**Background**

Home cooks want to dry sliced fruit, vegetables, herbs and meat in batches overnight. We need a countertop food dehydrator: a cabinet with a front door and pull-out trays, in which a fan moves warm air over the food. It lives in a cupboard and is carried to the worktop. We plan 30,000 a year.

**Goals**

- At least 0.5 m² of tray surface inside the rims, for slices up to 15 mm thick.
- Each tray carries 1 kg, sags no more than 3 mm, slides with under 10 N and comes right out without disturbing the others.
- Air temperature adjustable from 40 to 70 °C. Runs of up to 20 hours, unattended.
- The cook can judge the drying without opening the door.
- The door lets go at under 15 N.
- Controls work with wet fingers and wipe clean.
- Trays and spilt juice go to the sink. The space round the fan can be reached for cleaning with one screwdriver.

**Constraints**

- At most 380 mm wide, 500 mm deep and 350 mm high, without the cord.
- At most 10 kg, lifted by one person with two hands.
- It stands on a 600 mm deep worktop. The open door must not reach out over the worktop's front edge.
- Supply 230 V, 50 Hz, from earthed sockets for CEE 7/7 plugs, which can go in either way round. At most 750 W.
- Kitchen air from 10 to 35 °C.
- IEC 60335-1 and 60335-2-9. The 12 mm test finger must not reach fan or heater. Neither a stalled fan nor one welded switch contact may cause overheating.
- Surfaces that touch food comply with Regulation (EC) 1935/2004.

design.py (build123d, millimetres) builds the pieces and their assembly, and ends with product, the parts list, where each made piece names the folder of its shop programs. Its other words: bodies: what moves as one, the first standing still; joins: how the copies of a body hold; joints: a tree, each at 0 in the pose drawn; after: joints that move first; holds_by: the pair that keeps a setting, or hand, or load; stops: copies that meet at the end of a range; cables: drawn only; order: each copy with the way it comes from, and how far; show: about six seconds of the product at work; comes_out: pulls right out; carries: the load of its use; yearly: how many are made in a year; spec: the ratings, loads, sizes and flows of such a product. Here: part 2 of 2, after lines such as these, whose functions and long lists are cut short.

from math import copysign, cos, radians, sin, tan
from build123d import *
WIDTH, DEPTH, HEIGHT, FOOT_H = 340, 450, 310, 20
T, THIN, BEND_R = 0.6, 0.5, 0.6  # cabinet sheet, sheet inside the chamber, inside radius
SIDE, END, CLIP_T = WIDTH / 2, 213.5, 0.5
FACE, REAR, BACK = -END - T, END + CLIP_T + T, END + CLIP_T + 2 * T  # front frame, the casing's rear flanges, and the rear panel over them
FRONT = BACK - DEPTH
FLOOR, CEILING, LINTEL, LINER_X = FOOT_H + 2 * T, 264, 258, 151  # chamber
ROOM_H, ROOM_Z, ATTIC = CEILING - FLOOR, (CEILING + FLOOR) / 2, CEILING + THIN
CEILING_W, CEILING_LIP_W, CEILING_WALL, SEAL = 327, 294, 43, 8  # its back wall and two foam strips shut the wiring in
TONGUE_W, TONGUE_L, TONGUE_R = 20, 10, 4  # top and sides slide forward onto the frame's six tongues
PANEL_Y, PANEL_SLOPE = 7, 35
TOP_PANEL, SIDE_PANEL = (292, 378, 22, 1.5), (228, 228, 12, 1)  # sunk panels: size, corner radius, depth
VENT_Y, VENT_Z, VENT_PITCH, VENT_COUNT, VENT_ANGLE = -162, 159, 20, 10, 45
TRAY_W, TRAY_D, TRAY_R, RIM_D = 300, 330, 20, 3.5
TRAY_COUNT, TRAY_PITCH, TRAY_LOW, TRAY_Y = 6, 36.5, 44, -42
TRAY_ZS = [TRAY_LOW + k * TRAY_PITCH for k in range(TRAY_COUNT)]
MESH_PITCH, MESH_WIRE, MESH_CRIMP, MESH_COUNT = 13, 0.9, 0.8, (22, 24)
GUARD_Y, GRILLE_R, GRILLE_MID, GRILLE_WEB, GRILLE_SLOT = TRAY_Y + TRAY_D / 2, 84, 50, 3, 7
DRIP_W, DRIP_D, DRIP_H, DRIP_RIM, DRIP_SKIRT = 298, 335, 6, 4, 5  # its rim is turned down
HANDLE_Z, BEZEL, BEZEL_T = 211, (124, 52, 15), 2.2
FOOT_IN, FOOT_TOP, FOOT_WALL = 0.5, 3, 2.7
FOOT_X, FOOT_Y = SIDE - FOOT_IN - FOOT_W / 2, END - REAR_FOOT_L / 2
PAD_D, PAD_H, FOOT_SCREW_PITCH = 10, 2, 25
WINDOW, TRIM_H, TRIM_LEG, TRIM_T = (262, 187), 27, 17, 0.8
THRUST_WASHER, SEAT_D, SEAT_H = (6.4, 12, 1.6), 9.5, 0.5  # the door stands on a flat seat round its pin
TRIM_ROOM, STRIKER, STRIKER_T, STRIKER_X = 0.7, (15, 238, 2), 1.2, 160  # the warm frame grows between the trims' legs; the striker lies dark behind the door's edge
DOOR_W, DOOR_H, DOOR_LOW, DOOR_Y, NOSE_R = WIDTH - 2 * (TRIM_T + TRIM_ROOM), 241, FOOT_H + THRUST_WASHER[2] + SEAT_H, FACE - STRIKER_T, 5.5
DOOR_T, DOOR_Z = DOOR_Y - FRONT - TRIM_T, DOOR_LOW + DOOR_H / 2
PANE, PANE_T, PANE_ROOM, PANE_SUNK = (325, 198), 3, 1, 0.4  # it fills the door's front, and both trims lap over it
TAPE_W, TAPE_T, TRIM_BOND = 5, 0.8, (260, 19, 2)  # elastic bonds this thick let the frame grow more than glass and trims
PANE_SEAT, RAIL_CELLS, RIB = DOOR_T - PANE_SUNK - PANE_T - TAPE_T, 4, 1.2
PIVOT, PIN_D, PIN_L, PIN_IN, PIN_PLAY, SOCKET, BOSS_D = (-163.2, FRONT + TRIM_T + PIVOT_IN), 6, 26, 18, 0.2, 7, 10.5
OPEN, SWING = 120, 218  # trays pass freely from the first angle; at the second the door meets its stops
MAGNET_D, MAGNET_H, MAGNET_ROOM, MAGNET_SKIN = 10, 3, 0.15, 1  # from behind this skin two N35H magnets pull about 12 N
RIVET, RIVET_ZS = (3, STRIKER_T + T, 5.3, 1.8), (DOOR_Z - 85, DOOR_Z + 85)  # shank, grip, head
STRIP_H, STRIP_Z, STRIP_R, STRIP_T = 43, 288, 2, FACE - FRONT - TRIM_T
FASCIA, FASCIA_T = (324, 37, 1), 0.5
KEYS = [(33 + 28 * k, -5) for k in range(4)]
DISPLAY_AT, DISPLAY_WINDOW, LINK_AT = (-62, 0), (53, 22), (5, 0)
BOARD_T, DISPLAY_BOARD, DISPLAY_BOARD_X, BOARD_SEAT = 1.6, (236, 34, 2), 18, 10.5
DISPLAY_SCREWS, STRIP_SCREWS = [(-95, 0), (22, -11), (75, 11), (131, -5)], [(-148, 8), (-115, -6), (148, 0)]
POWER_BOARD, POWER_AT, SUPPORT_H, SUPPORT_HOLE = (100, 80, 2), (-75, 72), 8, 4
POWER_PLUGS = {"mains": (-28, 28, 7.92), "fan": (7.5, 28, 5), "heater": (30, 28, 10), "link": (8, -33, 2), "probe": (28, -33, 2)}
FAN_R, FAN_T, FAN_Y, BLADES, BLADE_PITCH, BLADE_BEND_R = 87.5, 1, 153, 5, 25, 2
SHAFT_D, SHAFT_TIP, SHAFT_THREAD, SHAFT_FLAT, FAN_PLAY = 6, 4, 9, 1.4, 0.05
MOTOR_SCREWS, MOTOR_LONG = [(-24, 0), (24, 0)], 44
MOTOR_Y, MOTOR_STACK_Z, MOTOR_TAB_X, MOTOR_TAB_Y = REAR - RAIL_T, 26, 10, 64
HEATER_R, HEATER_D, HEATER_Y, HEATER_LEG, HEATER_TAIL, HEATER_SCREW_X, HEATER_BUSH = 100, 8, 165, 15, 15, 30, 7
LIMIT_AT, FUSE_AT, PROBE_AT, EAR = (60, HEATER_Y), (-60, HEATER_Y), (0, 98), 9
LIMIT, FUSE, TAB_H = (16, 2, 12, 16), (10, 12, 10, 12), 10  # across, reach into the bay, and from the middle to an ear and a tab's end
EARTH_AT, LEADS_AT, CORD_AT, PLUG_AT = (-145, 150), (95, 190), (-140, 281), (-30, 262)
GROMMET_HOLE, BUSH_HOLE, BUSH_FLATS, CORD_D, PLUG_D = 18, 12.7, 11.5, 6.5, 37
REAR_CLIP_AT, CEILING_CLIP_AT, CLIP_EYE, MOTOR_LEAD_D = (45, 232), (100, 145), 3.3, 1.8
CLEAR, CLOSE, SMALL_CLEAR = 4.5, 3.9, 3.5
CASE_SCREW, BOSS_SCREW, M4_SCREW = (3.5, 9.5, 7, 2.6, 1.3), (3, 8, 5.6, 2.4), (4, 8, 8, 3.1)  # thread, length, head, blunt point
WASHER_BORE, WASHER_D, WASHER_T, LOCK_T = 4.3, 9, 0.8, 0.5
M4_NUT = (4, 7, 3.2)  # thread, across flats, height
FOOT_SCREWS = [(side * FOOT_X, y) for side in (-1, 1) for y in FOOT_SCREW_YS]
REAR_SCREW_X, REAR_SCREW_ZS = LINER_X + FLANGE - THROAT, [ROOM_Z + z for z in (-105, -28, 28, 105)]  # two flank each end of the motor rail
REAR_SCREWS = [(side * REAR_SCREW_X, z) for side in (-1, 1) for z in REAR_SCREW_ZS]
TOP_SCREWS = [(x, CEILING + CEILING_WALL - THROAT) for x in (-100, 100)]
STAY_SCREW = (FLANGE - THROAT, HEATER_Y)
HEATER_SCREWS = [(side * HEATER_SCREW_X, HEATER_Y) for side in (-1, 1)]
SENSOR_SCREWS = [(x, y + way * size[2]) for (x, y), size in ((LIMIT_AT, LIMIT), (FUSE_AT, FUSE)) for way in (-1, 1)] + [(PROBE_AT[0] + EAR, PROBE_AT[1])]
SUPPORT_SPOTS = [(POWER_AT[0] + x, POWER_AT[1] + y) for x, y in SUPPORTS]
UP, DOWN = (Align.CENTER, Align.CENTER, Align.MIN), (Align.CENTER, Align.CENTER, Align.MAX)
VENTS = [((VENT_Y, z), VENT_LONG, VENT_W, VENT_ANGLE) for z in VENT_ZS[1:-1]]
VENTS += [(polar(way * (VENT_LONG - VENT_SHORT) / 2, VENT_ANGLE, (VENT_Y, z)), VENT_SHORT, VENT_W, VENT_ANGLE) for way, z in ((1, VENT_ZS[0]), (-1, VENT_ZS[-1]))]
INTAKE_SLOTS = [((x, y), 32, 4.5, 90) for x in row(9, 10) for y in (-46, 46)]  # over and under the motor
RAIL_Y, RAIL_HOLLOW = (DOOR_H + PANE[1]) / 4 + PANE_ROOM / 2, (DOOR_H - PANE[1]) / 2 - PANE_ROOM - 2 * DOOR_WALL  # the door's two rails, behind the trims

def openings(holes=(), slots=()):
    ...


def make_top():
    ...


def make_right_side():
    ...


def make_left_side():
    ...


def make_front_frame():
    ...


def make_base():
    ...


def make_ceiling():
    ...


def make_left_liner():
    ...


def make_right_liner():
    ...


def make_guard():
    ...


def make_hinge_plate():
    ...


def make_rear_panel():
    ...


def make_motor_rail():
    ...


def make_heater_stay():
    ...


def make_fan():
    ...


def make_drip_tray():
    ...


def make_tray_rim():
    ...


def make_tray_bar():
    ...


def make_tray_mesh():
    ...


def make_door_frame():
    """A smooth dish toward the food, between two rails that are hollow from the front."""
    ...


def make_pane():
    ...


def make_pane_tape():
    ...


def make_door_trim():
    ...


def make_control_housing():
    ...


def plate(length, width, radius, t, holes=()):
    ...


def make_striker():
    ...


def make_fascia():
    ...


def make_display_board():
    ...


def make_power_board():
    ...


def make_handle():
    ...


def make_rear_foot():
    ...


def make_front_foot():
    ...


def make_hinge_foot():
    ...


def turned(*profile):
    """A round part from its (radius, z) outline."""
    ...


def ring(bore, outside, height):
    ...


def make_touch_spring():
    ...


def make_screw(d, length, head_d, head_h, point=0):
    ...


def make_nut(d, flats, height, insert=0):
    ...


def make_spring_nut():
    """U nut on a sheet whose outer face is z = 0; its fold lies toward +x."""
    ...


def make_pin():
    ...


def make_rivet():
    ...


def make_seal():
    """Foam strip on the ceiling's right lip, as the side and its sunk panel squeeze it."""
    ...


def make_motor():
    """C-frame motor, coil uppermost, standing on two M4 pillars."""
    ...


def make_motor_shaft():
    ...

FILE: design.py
def make_heater():
    top, knee = CEILING - ROOM_Z, 14
    rise = ((HEATER_R + knee) ** 2 - (HEATER_LEG + knee) ** 2) ** 0.5
    x, y = (v * HEATER_R / (HEATER_R + knee) for v in (HEATER_LEG + knee, rise))
    with BuildPart() as heater:
        with BuildLine() as path:
            for side in (-1, 1):
                Line((side * HEATER_LEG, top + 8), (side * HEATER_LEG, rise))
                TangentArc((side * HEATER_LEG, rise), (side * x, y), tangent=(0, -1))
            ThreePointArc((-x, y), (0, -HEATER_R), (x, y))
        with BuildSketch(Plane(path.wire() @ 0, z_dir=path.wire() % 0)):
            Circle(HEATER_D / 2)
        sweep()
        with Locations(Plane.XZ.offset(-top)):
            Box(2 * HEATER_SCREW_X + 14, 18, 1.5, align=UP)
            with GridLocations(2 * HEATER_SCREW_X, 0, 2, 1):  # M4 bushes
                Cylinder(4, HEATER_BUSH, align=UP)
                Cylinder(2, HEATER_BUSH, align=UP, mode=Mode.SUBTRACT)
            with GridLocations(2 * HEATER_LEG, 0, 2, 1):
                Box(6.3, 0.8, HEATER_TAIL, align=DOWN)  # 6.3 x 0.8 push-on tabs
    return heater.part


def make_cut_out(d, reach, ear, tab):
    """Limit thermostat or thermal fuse: a body that hangs through the ceiling, two ears and two push-on tabs."""
    with BuildPart() as part:
        with BuildSketch():
            SlotCenterToCenter(2 * ear, 8, rotation=90)
            add(openings([((0, y), CLOSE) for y in (-ear, ear)]), mode=Mode.SUBTRACT)
        extrude(amount=THIN)
        with Locations((0, 0, TAB_H)):
            Cylinder(d / 2, TAB_H + THIN + reach, align=DOWN)
            Box(2 * tab, 6.3, 0.8)
    return part.part


def make_probe():
    with BuildPart() as probe:
        with Locations((EAR / 2, 0)):
            add(plate(EAR + 9, 9, 4, THIN, [((EAR / 2, 0), CLOSE)]))
        with Locations((0, 0, 6)):
            Cylinder(2, 20, align=DOWN)
    return probe.part


def make_earth_lug():
    with BuildPart() as lug:
        with Locations((4, 0)):
            add(plate(16, 8, 3.5, WASHER_T, [((-4, 0), WASHER_BORE)]))
        with Locations((12, 0, 2.2)):
            Cylinder(2, 8, rotation=(0, 90, 0))
    return lug.part


def make_board_support():
    r, low, high = SUPPORT_HOLE / 2 - 0.1, -THIN - 0.05, SUPPORT_H + BOARD_T + 0.05
    return turned((0, low - 3), (1, low - 3), (r + 0.5, low), (r, low), (r, 0), (3.5, 0),
                  (3.5, SUPPORT_H), (r, SUPPORT_H), (r, high), (r + 0.5, high), (1, high + 3), (0, high + 3))


def make_lead_clip():
    """A barbed stud, and a sprung eye along x that grips two leads."""
    r, low = SUPPORT_HOLE / 2 - 0.1, -T - 0.05
    with BuildPart() as clip:
        add(turned((0, low - 3), (1, low - 3), (r + 0.5, low), (r, low), (r, 0), (4, 0), (4, 1), (0, 1)))
        with BuildSketch(Plane.YZ), Locations((0, CLIP_EYE)):
            Circle(MOTOR_LEAD_D + 1)
            Circle(MOTOR_LEAD_D, mode=Mode.SUBTRACT)
            Rectangle(1, CLIP_EYE, align=UP[1:], mode=Mode.SUBTRACT)
        extrude(amount=3, both=True)
    return clip.part


def make_grommet():
    r = GROMMET_HOLE / 2
    return turned((r - 2, -T - 1.5), (r + 0.8, -T - 1.5), (r + 0.8, -T), (r, -T), (r, 0), (r + 2, 0), (r + 2, 1.5), (r - 2, 1.5))


def make_cord_grip():
    r = BUSH_HOLE / 2 - 0.05
    with BuildPart() as bush:
        add(turned((CORD_D / 2, -8), (r - 1, -8), (r + 0.6, -THIN - 0.05), (r, -THIN - 0.05), (r, 0), (CORD_D / 2, 0)))
        Box(2 * BUSH_HOLE, BUSH_FLATS - 0.1, 20, mode=Mode.INTERSECT)
        add(ring(CORD_D, BUSH_HOLE + 3, 3))
    return bush.part


def make_plug():
    with BuildPart() as plug:  # CEE 7/7: pins of 4.8 at 19 centres
        add(turned((0, 0), (5, 0), (6, 14), (14, 22), (PLUG_D / 2, 34), (PLUG_D / 2, 52), (0, 52)))
        with Locations((0, -9.5, 52), (0, 9.5, 52)):
            Cylinder(2.4, 19, align=UP)
    return plug.part


def forward(x, y, z):
    """Places a piece with its z toward the front and its y up."""
    return Location((x, y, z), (90, 0, 0))


def backward(x, y, z, turn=0):
    return Location((x, y, z), (-90, 0, turn))


def sideways(way, x, y, z):
    """Places a piece with its z to the right (1) or left (-1) and its y up."""
    return Location(Plane((x, y, z), (0, way, 0), (way, 0, 0)))


if __name__ == "__main__":
    handle, rear_foot, trim, seal, rivet = make_handle(), make_rear_foot(), make_door_trim(), make_seal(), make_rivet()

    rim, bar, mesh, spring, support, grommet = make_tray_rim(), make_tray_bar(), make_tray_mesh(), make_touch_spring(), make_board_support(), make_grommet()
    case_screw, boss_screw, m4_screw = (make_screw(*size) for size in (CASE_SCREW, BOSS_SCREW, M4_SCREW))
    pin, magnet, spring_nut, lead_clip = make_pin(), ring(0, MAGNET_D, MAGNET_H), make_spring_nut(), make_lead_clip()
    washer, lock_washer = ring(WASHER_BORE, WASHER_D, WASHER_T), ring(WASHER_BORE, 8, LOCK_T)
    pad = turned((0, -PAD_H), (PAD_D / 2 - 1, -PAD_H), (PAD_D / 2, 0), (0, 0))
    assembly = Compound(children=[
        Location((0, 0, FLOOR)) * make_base(),  # Base-1
        sideways(1, -LINER_X, 0, ROOM_Z) * make_left_liner(),  # Left liner-1
        sideways(-1, LINER_X, 0, ROOM_Z) * make_right_liner(),  # Right liner-1
        forward(0, GUARD_Y, ROOM_Z) * make_guard(),  # Fan guard-1
        Location((0, 0, CEILING)) * make_ceiling(),  # Ceiling-1
        *[Location((0, 0, CEILING + lift), (0, turn, 0)) * seal for lift, turn in ((SEAL, 180), (0, 0))],  # Foam strip
        forward(0, FACE, 0) * make_front_frame(),  # Front frame-1
        Location((*PIVOT, ATTIC)) * make_hinge_plate(),  # Hinge plate-1
        Location((0, 0, HEIGHT)) * make_top(),  # Top-1
        sideways(-1, -SIDE, 0, 0) * make_left_side(),  # Left side-1
        sideways(1, SIDE, 0, 0) * make_right_side(),  # Right side-1
        *[sideways(side, side * (SIDE - SIDE_PANEL[3]), PANEL_Y, HANDLE_Z) * handle for side in (-1, 1)],  # Handle
        forward(0, BACK, ROOM_Z) * make_rear_panel(),  # Rear panel-1
        forward(0, REAR, ROOM_Z) * make_motor_rail(),  # Motor rail-1
        forward(0, MOTOR_Y, ROOM_Z) * make_motor(),  # Motor-1
        forward(0, FAN_Y + WASHER_T, ROOM_Z) * make_motor_shaft(),  # Motor shaft-1
        forward(0, FAN_Y, ROOM_Z) * make_fan(),  # Fan-1
        *[forward(0, y, ROOM_Z) * washer for y in (FAN_Y + WASHER_T, FAN_Y - FAN_T)],  # Fan washer
        forward(0, FAN_Y - FAN_T - WASHER_T, ROOM_Z) * make_nut(*M4_NUT, insert=1.8),  # Fan nut-1
        forward(0, HEATER_Y, ROOM_Z) * make_heater(),  # Heater-1
        Location((0, HEATER_Y, FLOOR + CLIP_T), (0, 0, -90)) * make_heater_stay(),  # Heater stay-1
        Location((*LIMIT_AT, ATTIC)) * make_cut_out(*LIMIT),  # Limit thermostat-1
        Location((*FUSE_AT, ATTIC)) * make_cut_out(*FUSE),  # Thermal fuse-1
        Location((*PROBE_AT, ATTIC)) * make_probe(),  # Probe-1
        *[Location((*at, ATTIC)) * support for at in SUPPORT_SPOTS],  # Board support
        Location((*POWER_AT, ATTIC + SUPPORT_H)) * make_power_board(),  # Power board-1
        Location((*LEADS_AT, ATTIC)) * grommet,  # Grommet-1
        backward(LINK_AT[0], -END, STRIP_Z + LINK_AT[1]) * grommet,  # Grommet-2
        Location((*CEILING_CLIP_AT, ATTIC), (0, 0, 90)) * lead_clip,  # Lead clip-1
        forward(REAR_CLIP_AT[0], REAR, REAR_CLIP_AT[1]) * lead_clip,  # Lead clip-2
        Location((*EARTH_AT, CEILING), (180, 0, 0)) * m4_screw,  # Earth screw-1
        *[Location((*EARTH_AT, ATTIC + z)) * lock_washer for z in (0, LOCK_T + WASHER_T)],  # Earth washer
        Location((*EARTH_AT, ATTIC + LOCK_T)) * make_earth_lug(),  # Earth lug-1
        Location((*EARTH_AT, ATTIC + 2 * LOCK_T + WASHER_T)) * make_nut(*M4_NUT),  # Earth nut-1
        backward(CORD_AT[0], END, CORD_AT[1]) * make_cord_grip(),  # Cord grip-1
        Location((*PLUG_AT, PLUG_D / 2), (0, 90, 0)) * make_plug(),  # Plug-1
        forward(0, FACE, STRIP_Z) * make_control_housing(),  # Control housing-1
        forward(0, FACE - STRIP_T + FASCIA_T, STRIP_Z) * make_fascia(),  # Fascia-1
        forward(DISPLAY_BOARD_X, FACE - BOARD_SEAT + BOARD_T, STRIP_Z) * make_display_board(),  # Display board-1
        *[forward(x, FACE - BOARD_SEAT, STRIP_Z + y) * spring for x, y in KEYS],  # Touch spring
        forward(0, DOOR_Y, DOOR_Z) * make_door_frame(),  # Door frame-1
        forward(0, DOOR_Y - PANE_SEAT, DOOR_Z) * make_pane_tape(),  # Pane tape-1
        forward(0, DOOR_Y - PANE_SEAT - TAPE_T, DOOR_Z) * make_pane(),  # Pane-1
        *[Location((0, FRONT, DOOR_Z + way * (DOOR_H - TRIM_H) / 2), (-90, 0, 90)) * trim for way in (-1, 1)],  # Door trim
        *[forward(STRIKER_X, DOOR_Y - MAGNET_SKIN, DOOR_Z + way * RAIL_Y) * magnet for way in (-1, 1)],  # Magnet
        forward(STRIKER_X, FACE, DOOR_Z) * make_striker(),  # Striker-1
        *[forward(STRIKER_X, DOOR_Y, z) * rivet for z in RIVET_ZS],  # Striker rivet
        *[Location((*PIVOT, z)) * pin for z in (FOOT_H - SOCKET, DOOR_LOW + DOOR_H - PIN_IN)],  # Pivot pin
        Location((*PIVOT, FOOT_H)) * ring(*THRUST_WASHER),  # Thrust washer-1
        Location((-FOOT_X, -FOOT_Y, FOOT_H)) * make_hinge_foot(),  # Hinge foot-1
        Location((FOOT_X, -FOOT_Y, FOOT_H)) * make_front_foot(),  # Front foot-1
        *[Location((side * FOOT_X, FOOT_Y, FOOT_H)) * rear_foot for side in (-1, 1)],  # Rear foot
        *[Location((side * FOOT_X, end * FOOT_Y, PAD_H)) * pad for side in (-1, 1) for end in (-1, 1)],  # Pad
        *[Location((0, TRAY_Y, z)) * rim for z in TRAY_ZS],  # Tray rim
        *[Location((0, TRAY_Y, z)) * bar for z in TRAY_ZS],  # Tray bar
        *[Location((0, TRAY_Y, z + (RIM_D + MESH_WIRE) / 2)) * mesh for z in TRAY_ZS],  # Tray mesh
        Location((0, GUARD_Y - DRIP_D / 2, FLOOR)) * make_drip_tray(),  # Drip tray-1
        *[backward(x, END, z, 180 if x < 0 else 0) * spring_nut for x, z in REAR_SCREWS],  # Spring nut
        Location((*STAY_SCREW, FLOOR + CLIP_T), (180, 0, 0)) * spring_nut,  # Spring nut-9
        *[backward(x, END, z, -90) * spring_nut for x, z in TOP_SCREWS],  # Spring nut
        *[Location((*at, FOOT_H - FOOT_TOP), (180, 0, 0)) * case_screw for at in FOOT_SCREWS],  # Foot screw
        *[backward(x, BACK, z) * case_screw for x, z in REAR_SCREWS],  # Rear screw
        *[backward(x, REAR, z) * case_screw for x, z in TOP_SCREWS],  # Top screw
        *[backward(x, -END, STRIP_Z + y) * boss_screw for x, y in STRIP_SCREWS],  # Housing screw
        Location((*STAY_SCREW, FLOOR - T), (180, 0, 0)) * case_screw,  # Stay screw-1
        *[backward(x, FACE - BOARD_SEAT + BOARD_T, STRIP_Z + y) * boss_screw for x, y in DISPLAY_SCREWS],  # Board screw
        *[Location((*at, ATTIC + THIN)) * case_screw for at in SENSOR_SCREWS],  # Sensor screw
        *[Location((*at, ATTIC)) * lock_washer for at in HEATER_SCREWS],  # Heater washer
        *[Location((*at, ATTIC + LOCK_T)) * m4_screw for at in HEATER_SCREWS],  # Heater screw
        *[backward(x, BACK, ROOM_Z + y) * lock_washer for x, y in MOTOR_SCREWS],  # Motor washer
        *[backward(x, BACK + LOCK_T, ROOM_Z + y) * m4_screw for x, y in MOTOR_SCREWS],  # Motor screw
    ])


def copies(name, count):
    return [f"{name}-{k + 1}" for k in range(count)]


def made(name, material, finish, **more):
    return {name: {"folder": name.lower().replace(" ", "_"), "material": material, "finish": finish, **more}}


def bought(what, material, finish, **more):
    return {"bought": what, "material": material, "finish": finish, **more}


def m4(male, start, end):
    return {"male": male, "d": 4, "pitch": 0.7, "from": start, "to": end}


def shank(screw, pitch):
    return [{"male": True, "d": screw[0], "pitch": pitch, "from": [0, 0, 0], "to": [0, 0, -screw[1]]}]


def put(what, way, travel):
    return {"put": [what] if isinstance(what, str) else what, "from": way, "travel": travel}


def lead(d, colour, *stations, cover="silicone"):
    return {"d": d, "finish": f"{colour} {cover}", "through": [["cabinet", list(at), way] for at, way in stations]}


def pole(plug, pin):
    """A plug's pin, counted from its middle."""
    x, y, pitch = POWER_PLUGS[plug]
    return POWER_AT[0] + x + pin * pitch, POWER_AT[1] + y, ATTIC + SUPPORT_H + BOARD_T


def bent_over(at, dy):
    """Where a lead that rises from a plug lies level again, well under the top."""
    return at[0], at[1] + dy, ATTIC + 32


def beside(at, dx, height, dy=0):
    return at[0] + dx, at[1] + dy, ATTIC + height


LEFT, RIGHT, FORE, AFT, ABOVE, BELOW = [-1, 0, 0], [1, 0, 0], [0, -1, 0], [0, 1, 0], [0, 0, 1], [0, 0, -1]
STEEL, BLACK = "stainless steel", "#141414 plastic"
TRAYS, LINERS, NUTS = range(1, TRAY_COUNT + 1), ["Left liner-1", "Right liner-1"], copies("Spring nut", 11)
MOTOR = "shaded-pole motor 230 V 30 W 1600 rpm, class H, ball bearings, with a 160 C thermal protector in its winding"
TAPPING, TAPPING_PITCH = "hardened tapping screw ISO 7049 ST3.5x9.5 F", 1.3
CORD_END, CORE_D = (CORD_AT[0], BACK - 22, CORD_AT[1]), 2.4
CORES = ((0.5, "brown"), (-0.5, "blue"))

product = {
    "name": "Countertop food dehydrator with six trays",
    "yearly": 30000,
    "pieces": {
        **made("Base", "stainless steel 430", STEEL), **made("Ceiling", "stainless steel 430", STEEL),
        **made("Left liner", "stainless steel 304", STEEL), **made("Right liner", "stainless steel 304", STEEL),
        **made("Front frame", "stainless steel 430", STEEL), **made("Top", "stainless steel 430", STEEL),
        **made("Left side", "stainless steel 430", STEEL), **made("Right side", "stainless steel 430", STEEL),
        **made("Rear panel", "stainless steel 430", STEEL), **made("Motor rail", "stainless steel 430", STEEL),
        **made("Heater stay", "stainless steel 430", STEEL), **made("Door trim", "stainless steel 430", STEEL),
        **made("Fan guard", "stainless steel 304", STEEL), **made("Hinge plate", "stainless steel 430", STEEL),
        **made("Tray rim", "stainless steel 304", STEEL), **made("Tray bar", "stainless steel 304", STEEL), **made("Drip tray", "stainless steel 304", STEEL),
        **made("Fan", "aluminium 5052-H32", "aluminium"), **made("Touch spring", "stainless steel 304", STEEL),
        **made("Handle", "PC-ABS", "#262626 plastic"), **made("Door frame", "PC-ABS", BLACK),
        **made("Control housing", "PC-ABS V0", BLACK), **made("Fascia", "PC", "black smoked translucent plastic"),
        **made("Hinge foot", "PBT-GF30", "#262626 plastic"), **made("Front foot", "ABS", "#262626 plastic"), **made("Rear foot", "ABS", "#262626 plastic"),
        **made("Striker", "stainless steel 430", "black paint"), **made("Power board", "FR4", "green"), **made("Display board", "FR4", "green"),
        "Tray mesh": bought("crimped wire cloth, 0.9 wire at 13 pitch, cut to size", "stainless steel 304", STEEL),
        "Pane": bought(f"toughened glass {PANE[0]} x {PANE[1]} x {PANE_T}", "glass", "clear"),
        "Pane tape": bought(f"double-sided acrylic foam tape {TAPE_W} x {TAPE_T}, for 120 C", "foam", "black rubber"),
        "Foam strip": bought(f"self-adhesive soft EPDM foam strip, {SEAL} square, under 5 kPa at half its height, for 120 C", "foam", "black rubber"),
        "Motor": bought(MOTOR, "steel", "zinc steel", grams=680, threads=[m4(False, [x, y, 0], [x, y, 10]) for x, y in MOTOR_SCREWS]),
        "Motor shaft": bought(MOTOR, "steel", "steel", threads=[m4(True, [0, 0, 0], [0, 0, SHAFT_THREAD])]),
        "Heater": bought("sheathed ring heater 230 V 600 W with flange", "stainless steel 304", "blackened steel", grams=180,
                         threads=[m4(False, [x, CEILING - ROOM_Z, 0], [x, CEILING - ROOM_Z - HEATER_BUSH, 0]) for x, _ in HEATER_SCREWS]),
        "Limit thermostat": bought("bimetal disc thermostat 105 C 250 V 10 A", "ceramic", "white ceramic", grams=6),
        "Thermal fuse": bought("thermal fuse 142 C 250 V 10 A in a flanged ceramic holder", "ceramic", "white ceramic", grams=6),
        "Probe": bought("NTC thermistor probe 100k with flange", "stainless steel 304", STEEL, grams=3),
        "Plug": bought("CEE 7/7 plug moulded on its cord, 3 x 0.75", "PVC", BLACK, grams=45),
        "Cord grip": bought("snap-in strain relief bush for 6.5 cord", "PA6", BLACK),
        "Grommet": bought("grommet for an 18 hole", "silicone", "black rubber"),
        "Lead clip": bought("push-in cable clip for a 4 hole, silicone-coated, for 200 C", "stainless spring steel 301", "black rubber"),
        "Board support": bought("snap-in nylon board support, 8 high", "PA6", "white plastic"),
        "Spring nut": bought("U spring nut clip for ST3.5 tapping screws", "stainless spring steel 301", STEEL,
                             threads=[{"male": False, "d": CASE_SCREW[0], "pitch": TAPPING_PITCH, "from": [0, 0, -THIN], "to": [0, 0, -THIN - 2]}]),
        "Earth lug": bought("M4 crimp ring terminal", "brass C260", "brass"),
        "Magnet": bought(f"neodymium magnet {MAGNET_D}x{MAGNET_H} N35H, for 120 C", "neodymium", "nickel", grams=1.8),
        # One kind of screw runs in the spring nuts' threads, and cuts its own in the collars
        **{name: bought(TAPPING, "stainless steel 420", STEEL, threads=shank(CASE_SCREW, way * TAPPING_PITCH))
           for name, way in (("Rear screw", 1), ("Top screw", 1), ("Stay screw", 1), ("Foot screw", -1), ("Sensor screw", -1))},
        **{name: bought("thread-forming screw for plastics 3 x 8, pan head", "stainless steel 304", STEEL, threads=shank(BOSS_SCREW, -1.34))
           for name in ("Housing screw", "Board screw")},
        "Pad": {"bought": "FOOT 10x2"}, "Fan washer": {"bought": "ISO7089 M4", "finish": STEEL}, "Thrust washer": {"bought": "NYLON M6"},
        **{name: bought(size, "stainless steel 304", STEEL) for size, names in {
            "ISO10511 M4": ["Fan nut"], "ISO4032 M4": ["Earth nut"], f"ISO2338 {PIN_D}x{PIN_L}": ["Pivot pin"], f"RIVET {RIVET[0]}x{RIVET[1]:g}": ["Striker rivet"],
            "toothed lock washer DIN 6798 4.3": ["Earth washer", "Heater washer", "Motor washer"],
            "ISO7045 M4x8": ["Heater screw", "Motor screw", "Earth screw"]}.items() for name in names},
    },
    "bodies": {
        "cabinet": [],
        "door": ["Door frame-1", "Pane tape-1", "Pane-1", *copies("Door trim", 2), *copies("Magnet", 2)],
        "fan": ["Motor shaft-1", "Fan-1", "Fan nut-1", *copies("Fan washer", 2)],
        **{f"tray {k}": [f"Tray rim-{k}", f"Tray bar-{k}", f"Tray mesh-{k}"] for k in TRAYS},
        "drip tray": ["Drip tray-1"],
    },
    "joins": [
        # Spot welds; each tray rim also has a butt weld of its own
        *[[liner, other, "weld"] for liner in LINERS for other in ("Base-1", "Fan guard-1", "Ceiling-1", "Front frame-1")],
        *[[piece, "Ceiling-1", "weld"] for piece in ("Fan guard-1", "Front frame-1", "Hinge plate-1")],
        ["Fan guard-1", "Base-1", "weld"], ["Motor rail-1", "Rear panel-1", "weld"],
        *[[f"Tray {a}-{k}", f"Tray {b}-{k}", "weld"] for k in TRAYS for a, b in (("bar", "rim"), ("mesh", "rim"), ("mesh", "bar"))],
        # Not hard glue: silicone round the magnets and in the trims' 0.8 deep beds, tape under pane, fascia, foam and pads
        *[[piece, "Door frame-1", "glue"] for piece in ("Pane tape-1", *copies("Door trim", 2), *copies("Magnet", 2))],
        ["Pane-1", "Pane tape-1", "glue"], ["Fascia-1", "Control housing-1", "glue"], *[[strip, "Ceiling-1", "glue"] for strip in copies("Foam strip", 2)],
        *[[pad, foot, "glue"] for pad, foot in zip(copies("Pad", 4), ("Hinge foot-1", "Rear foot-1", "Front foot-1", "Rear foot-2"))],
        ["Handle-1", "Left side-1", "snap"], ["Handle-2", "Right side-1", "snap"],
        ["Cord grip-1", "Ceiling-1", "snap"], ["Grommet-1", "Ceiling-1", "snap"], ["Grommet-2", "Front frame-1", "snap"],
        ["Lead clip-1", "Ceiling-1", "snap"], ["Lead clip-2", "Rear panel-1", "snap"],
        *[[support, other, "snap"] for support in copies("Board support", 4) for other in ("Ceiling-1", "Power board-1")],
        *[[nut, sheet, "clamp"] for nut, sheet in zip(NUTS, [*sorted(LINERS * len(REAR_SCREW_ZS)), "Heater stay-1", "Ceiling-1", "Ceiling-1"])],
    ],
    "joints": [
        {"name": "door", "type": "hinge", "on": "cabinet", "moves": "door", "at": [*PIVOT, DOOR_Z], "axis": BELOW,
         "range": [0, SWING], "holds_by": ["Magnet-1", "Striker-1"]},  # both magnets hold it shut; open, it swings freely
        {"name": "fan", "type": "hinge", "on": "cabinet", "moves": "fan", "at": [0, FAN_Y, ROOM_Z], "axis": FORE},
        # Drawn out past its middle, a tray leans on the ledge above it, or on the hand
        *[{"name": name, "type": "slide", "on": "cabinet", "moves": name, "at": [0, TRAY_Y, z], "axis": FORE, "range": [0, GUARD_Y - FACE],
           "after": {"door": OPEN}, "comes_out": True} for name, z in (*((f"tray {k}", z) for k, z in zip(TRAYS, TRAY_ZS)), ("drip tray", FLOOR))],
    ],
    "stops": [
        {"joint": "door", "at": 0, "between": ["Door frame-1", "Striker-1"]},
        *[{"joint": "door", "at": SWING, "between": ["Door frame-1", hinge]} for hinge in ("Hinge plate-1", "Hinge foot-1")],
        *[{"joint": f"tray {k}", "at": 0, "between": [f"Tray rim-{k}", "Fan guard-1"]} for k in TRAYS],
        {"joint": "drip tray", "at": 0, "between": ["Drip tray-1", "Fan guard-1"]},
    ],

    "cables": [
        # The PVC cord is 1.2 m long, and the leads end in plugs, crimps or sleeved push-on terminals
        lead(CORD_D, "black", ((*PLUG_AT, PLUG_D / 2), LEFT), ((CORD_AT[0], PLUG_AT[1] - 10, 90), ABOVE), ((CORD_AT[0], BACK + 35, CORD_AT[1] - 35), ABOVE),
             ((CORD_AT[0], BACK + 4, CORD_AT[1]), FORE), (CORD_END, FORE), cover="plastic"),
        *[lead(CORE_D, colour, (CORD_END, FORE), (bent_over(pole("mains", pin), 15), FORE), (pole("mains", pin), BELOW), cover="plastic") for pin, colour in CORES],
        # The earth core has a slack loop, so a torn-out cord loses it last
        lead(CORE_D, "green-yellow", (CORD_END, FORE), (beside(EARTH_AT, 50, 12, 15), FORE), (beside(EARTH_AT, 16, LOCK_T + 2.2), LEFT), cover="plastic"),
        # The plug goes in either way round: relays and limit thermostat lie in the heater's brown lead, and the thermal fuse in its blue one
        *[part for (pin, colour), side, at, tab in zip(CORES, (1, -1), (LIMIT_AT, FUSE_AT), (LIMIT[3], FUSE[3])) for part in (
            lead(CORE_D, colour, (pole("heater", pin), ABOVE), (bent_over(pole("heater", pin), 15), AFT), (beside(at, side * (tab + 14), 18, -14), AFT),
                 (beside(at, side * tab, TAB_H), [-side, 0, 0])),
            lead(CORE_D, colour, (beside(at, -side * tab, TAB_H), [-side, 0, 0]), ((side * (HEATER_LEG + 9), HEATER_Y, ATTIC + 27), [-side, 0, 0]),
                 ((side * HEATER_LEG, HEATER_Y, CEILING + HEATER_TAIL), BELOW)))],
        *[lead(MOTOR_LEAD_D, colour, (pole("fan", pin), ABOVE), (bent_over(pole("fan", pin), 15), AFT), (beside(LEADS_AT, -60, 37, -75 - 6 * pin), RIGHT),
               (beside(CEILING_CLIP_AT, MOTOR_LEAD_D * pin, CLIP_EYE), AFT), (beside(LEADS_AT, 6 * pin, 0), BELOW),
               ((REAR_CLIP_AT[0], REAR - CLIP_EYE, REAR_CLIP_AT[1] - MOTOR_LEAD_D * pin), LEFT),
               ((2 * pin * MOTOR_TAB_X, MOTOR_Y - MOTOR_STACK_Z, ROOM_Z + MOTOR_TAB_Y), BELOW)) for pin, colour in CORES],
        *[lead(1, "white", (beside(PROBE_AT, 1.2 * pin, 6), ABOVE), (pole("probe", pin), BELOW)) for pin, _ in CORES],
        # Five cores between the boards: 5 V, ground, fan, heat, thermistor
        *[lead(1.2, colour, (pole("link", pin), ABOVE), (bent_over(pole("link", pin), -15), FORE), ((LINK_AT[0] + 2 * pin, 40 - END, STRIP_Z), FORE),
               ((LINK_AT[0] + 2 * pin, FACE - BOARD_SEAT + BOARD_T, STRIP_Z), FORE)) for pin, colour in enumerate(("red", "black", "white", "white", "white"), -2)],
    ],
    "order": [
        {"put": ["Base-1"]}, put("Fan guard-1", ABOVE, 30), put(LINERS, ABOVE, 30), put("Ceiling-1", ABOVE, 30),
        put("Front frame-1", FORE, 30), put("Hinge plate-1", FORE, 50), put("Striker-1", FORE, 10), put(copies("Striker rivet", 2), FORE, 20),
        {"put": ["Heater-1"], "path": [[0, 0, -HEATER_TAIL - 1], [0, 120, 0]]},
        put(copies("Heater washer", 2), ABOVE, 30), put(copies("Heater screw", 2), ABOVE, 30),
        {"group": "stay", "steps": [{"put": ["Heater stay-1"]}, put("Spring nut-9", RIGHT, 15)]},
        {"put": ["@stay"], "path": [[70, 0, 0], [0, 80, 0]]}, put("Stay screw-1", BELOW, 20),
        put(["Limit thermostat-1", "Thermal fuse-1", "Probe-1", "Grommet-1", "Lead clip-1", *copies("Board support", 4)], ABOVE, 30),
        put(copies("Sensor screw", len(SENSOR_SCREWS)), ABOVE, 30), put("Power board-1", ABOVE, 30), put("Grommet-2", AFT, 20),
        {"group": "controls", "steps": [{"put": ["Control housing-1"]}, put("Fascia-1", FORE, 10), put(copies("Touch spring", 4), AFT, 30),
                                        put("Display board-1", AFT, 30), put(copies("Board screw", len(DISPLAY_SCREWS)), AFT, 30)]},
        put("@controls", FORE, 30), put(copies("Housing screw", len(STRIP_SCREWS)), AFT, 20),
        put("Cord grip-1", AFT, 20), put("Earth screw-1", BELOW, 15), put("Earth washer-1", ABOVE, 20),
        put("Earth lug-1", ABOVE, 20), put("Earth washer-2", ABOVE, 20), put("Earth nut-1", ABOVE, 20),
        put(["Foam strip-1", *NUTS[:4]], LEFT, 15), put(["Foam strip-2", *NUTS[4:8]], RIGHT, 15), put(NUTS[9:], ABOVE, 15),
        *[step for side, handle, way in (("Left side", "Handle-1", LEFT), ("Right side", "Handle-2", RIGHT)) for step in (
            {"group": side, "steps": [{"put": [f"{side}-1"]}, put(handle, way, 30)]}, {"put": [f"@{side}"], "path": [[0, TONGUE_L, 0], [30 * way[0], 0, 0]]})],
        # The fan is balanced before it goes on, and the motor's leads are clipped to the panel on the bench
        {"group": "back", "steps": [{"put": ["Rear panel-1"]}, put(["Motor rail-1", "Lead clip-2"], FORE, 20), put(["Motor-1", "Motor shaft-1"], FORE, 30),
                                    put(copies("Motor washer", 2), AFT, 20), put(copies("Motor screw", 2), AFT, 20), put("Fan washer-1", FORE, 20),
                                    put("Fan-1", FORE, 20), put("Fan washer-2", FORE, 30), put("Fan nut-1", FORE, 30)]},
        put("@back", AFT, 100), put(copies("Rear screw", len(REAR_SCREWS)), AFT, 20), put("Plug-1", AFT, 20),
        # The motor's leads are drawn up and clipped to the ceiling, all leads are plugged in from above, and then the top goes on
        {"put": ["Top-1"], "path": [[0, TONGUE_L, 0], [0, 0, 30]]}, put(copies("Top screw", len(TOP_SCREWS)), AFT, 20),
        put("Drip tray-1", FORE, DRIP_D + 30),
        *[step for k in TRAYS for step in ({"group": f"tray {k}", "steps": [{"put": [f"Tray rim-{k}"]}, put(f"Tray bar-{k}", ABOVE, 10), put(f"Tray mesh-{k}", ABOVE, 10)]},
                                           put(f"@tray {k}", FORE, TRAY_D + 30))],
        {"group": "door", "steps": [{"put": ["Door frame-1"]}, put(copies("Magnet", 2), FORE, 30), put("Pane tape-1", FORE, 30), put("Pane-1", FORE, 30),
                                    put(copies("Door trim", 2), FORE, 30), put("Pivot pin-2", ABOVE, 30)]},
        {"put": ["@door"], "path": [[0, 0, PIN_IN - PIN_L], [0, -40, 0]]}, put("Pivot pin-1", BELOW, 30), put("Thrust washer-1", BELOW, 20),
        put(["Hinge foot-1", "Front foot-1", *copies("Rear foot", 2)], BELOW, 20),
        put(copies("Foot screw", len(FOOT_SCREWS)), BELOW, 30), put(copies("Pad", 4), BELOW, 10),
    ],
    "show": [
        {"move": {"door": OPEN}, "seconds": 1.2}, {"move": {"tray 2": 140, "tray 4": 90}, "seconds": 0.9},
        {"move": {"tray 2": 0, "tray 4": 0}, "seconds": 0.9}, {"move": {"door": 0}, "seconds": 1.2},
        {"light": True, "seconds": 0.4}, {"move": {"fan": 1800}, "seconds": 2, "steady": True},
    ],
    "carries": [{"on": [f"Tray mesh-{k}"], "newtons": 10} for k in TRAYS],
    "spec": {
        # The cabinet is DEPTH deep, and the plug lies behind it; ambient is the air round the boards
        "size": [WIDTH, None, HEIGHT], "volts": 230, "watts": 630, "rpm": 1600, "celsius": [5, 75], "ambient": 55, "hot": {"Heater-1": 550},
        "flows": [{"of": "air", "in": [0, REAR - 3, ROOM_Z + INTAKE_SLOTS[0][0][1]], "out": [side * (SIDE - 4), *VENTS[VENT_COUNT // 2][0]], "bore": 3} for side in (-1, 1)],
    },
}
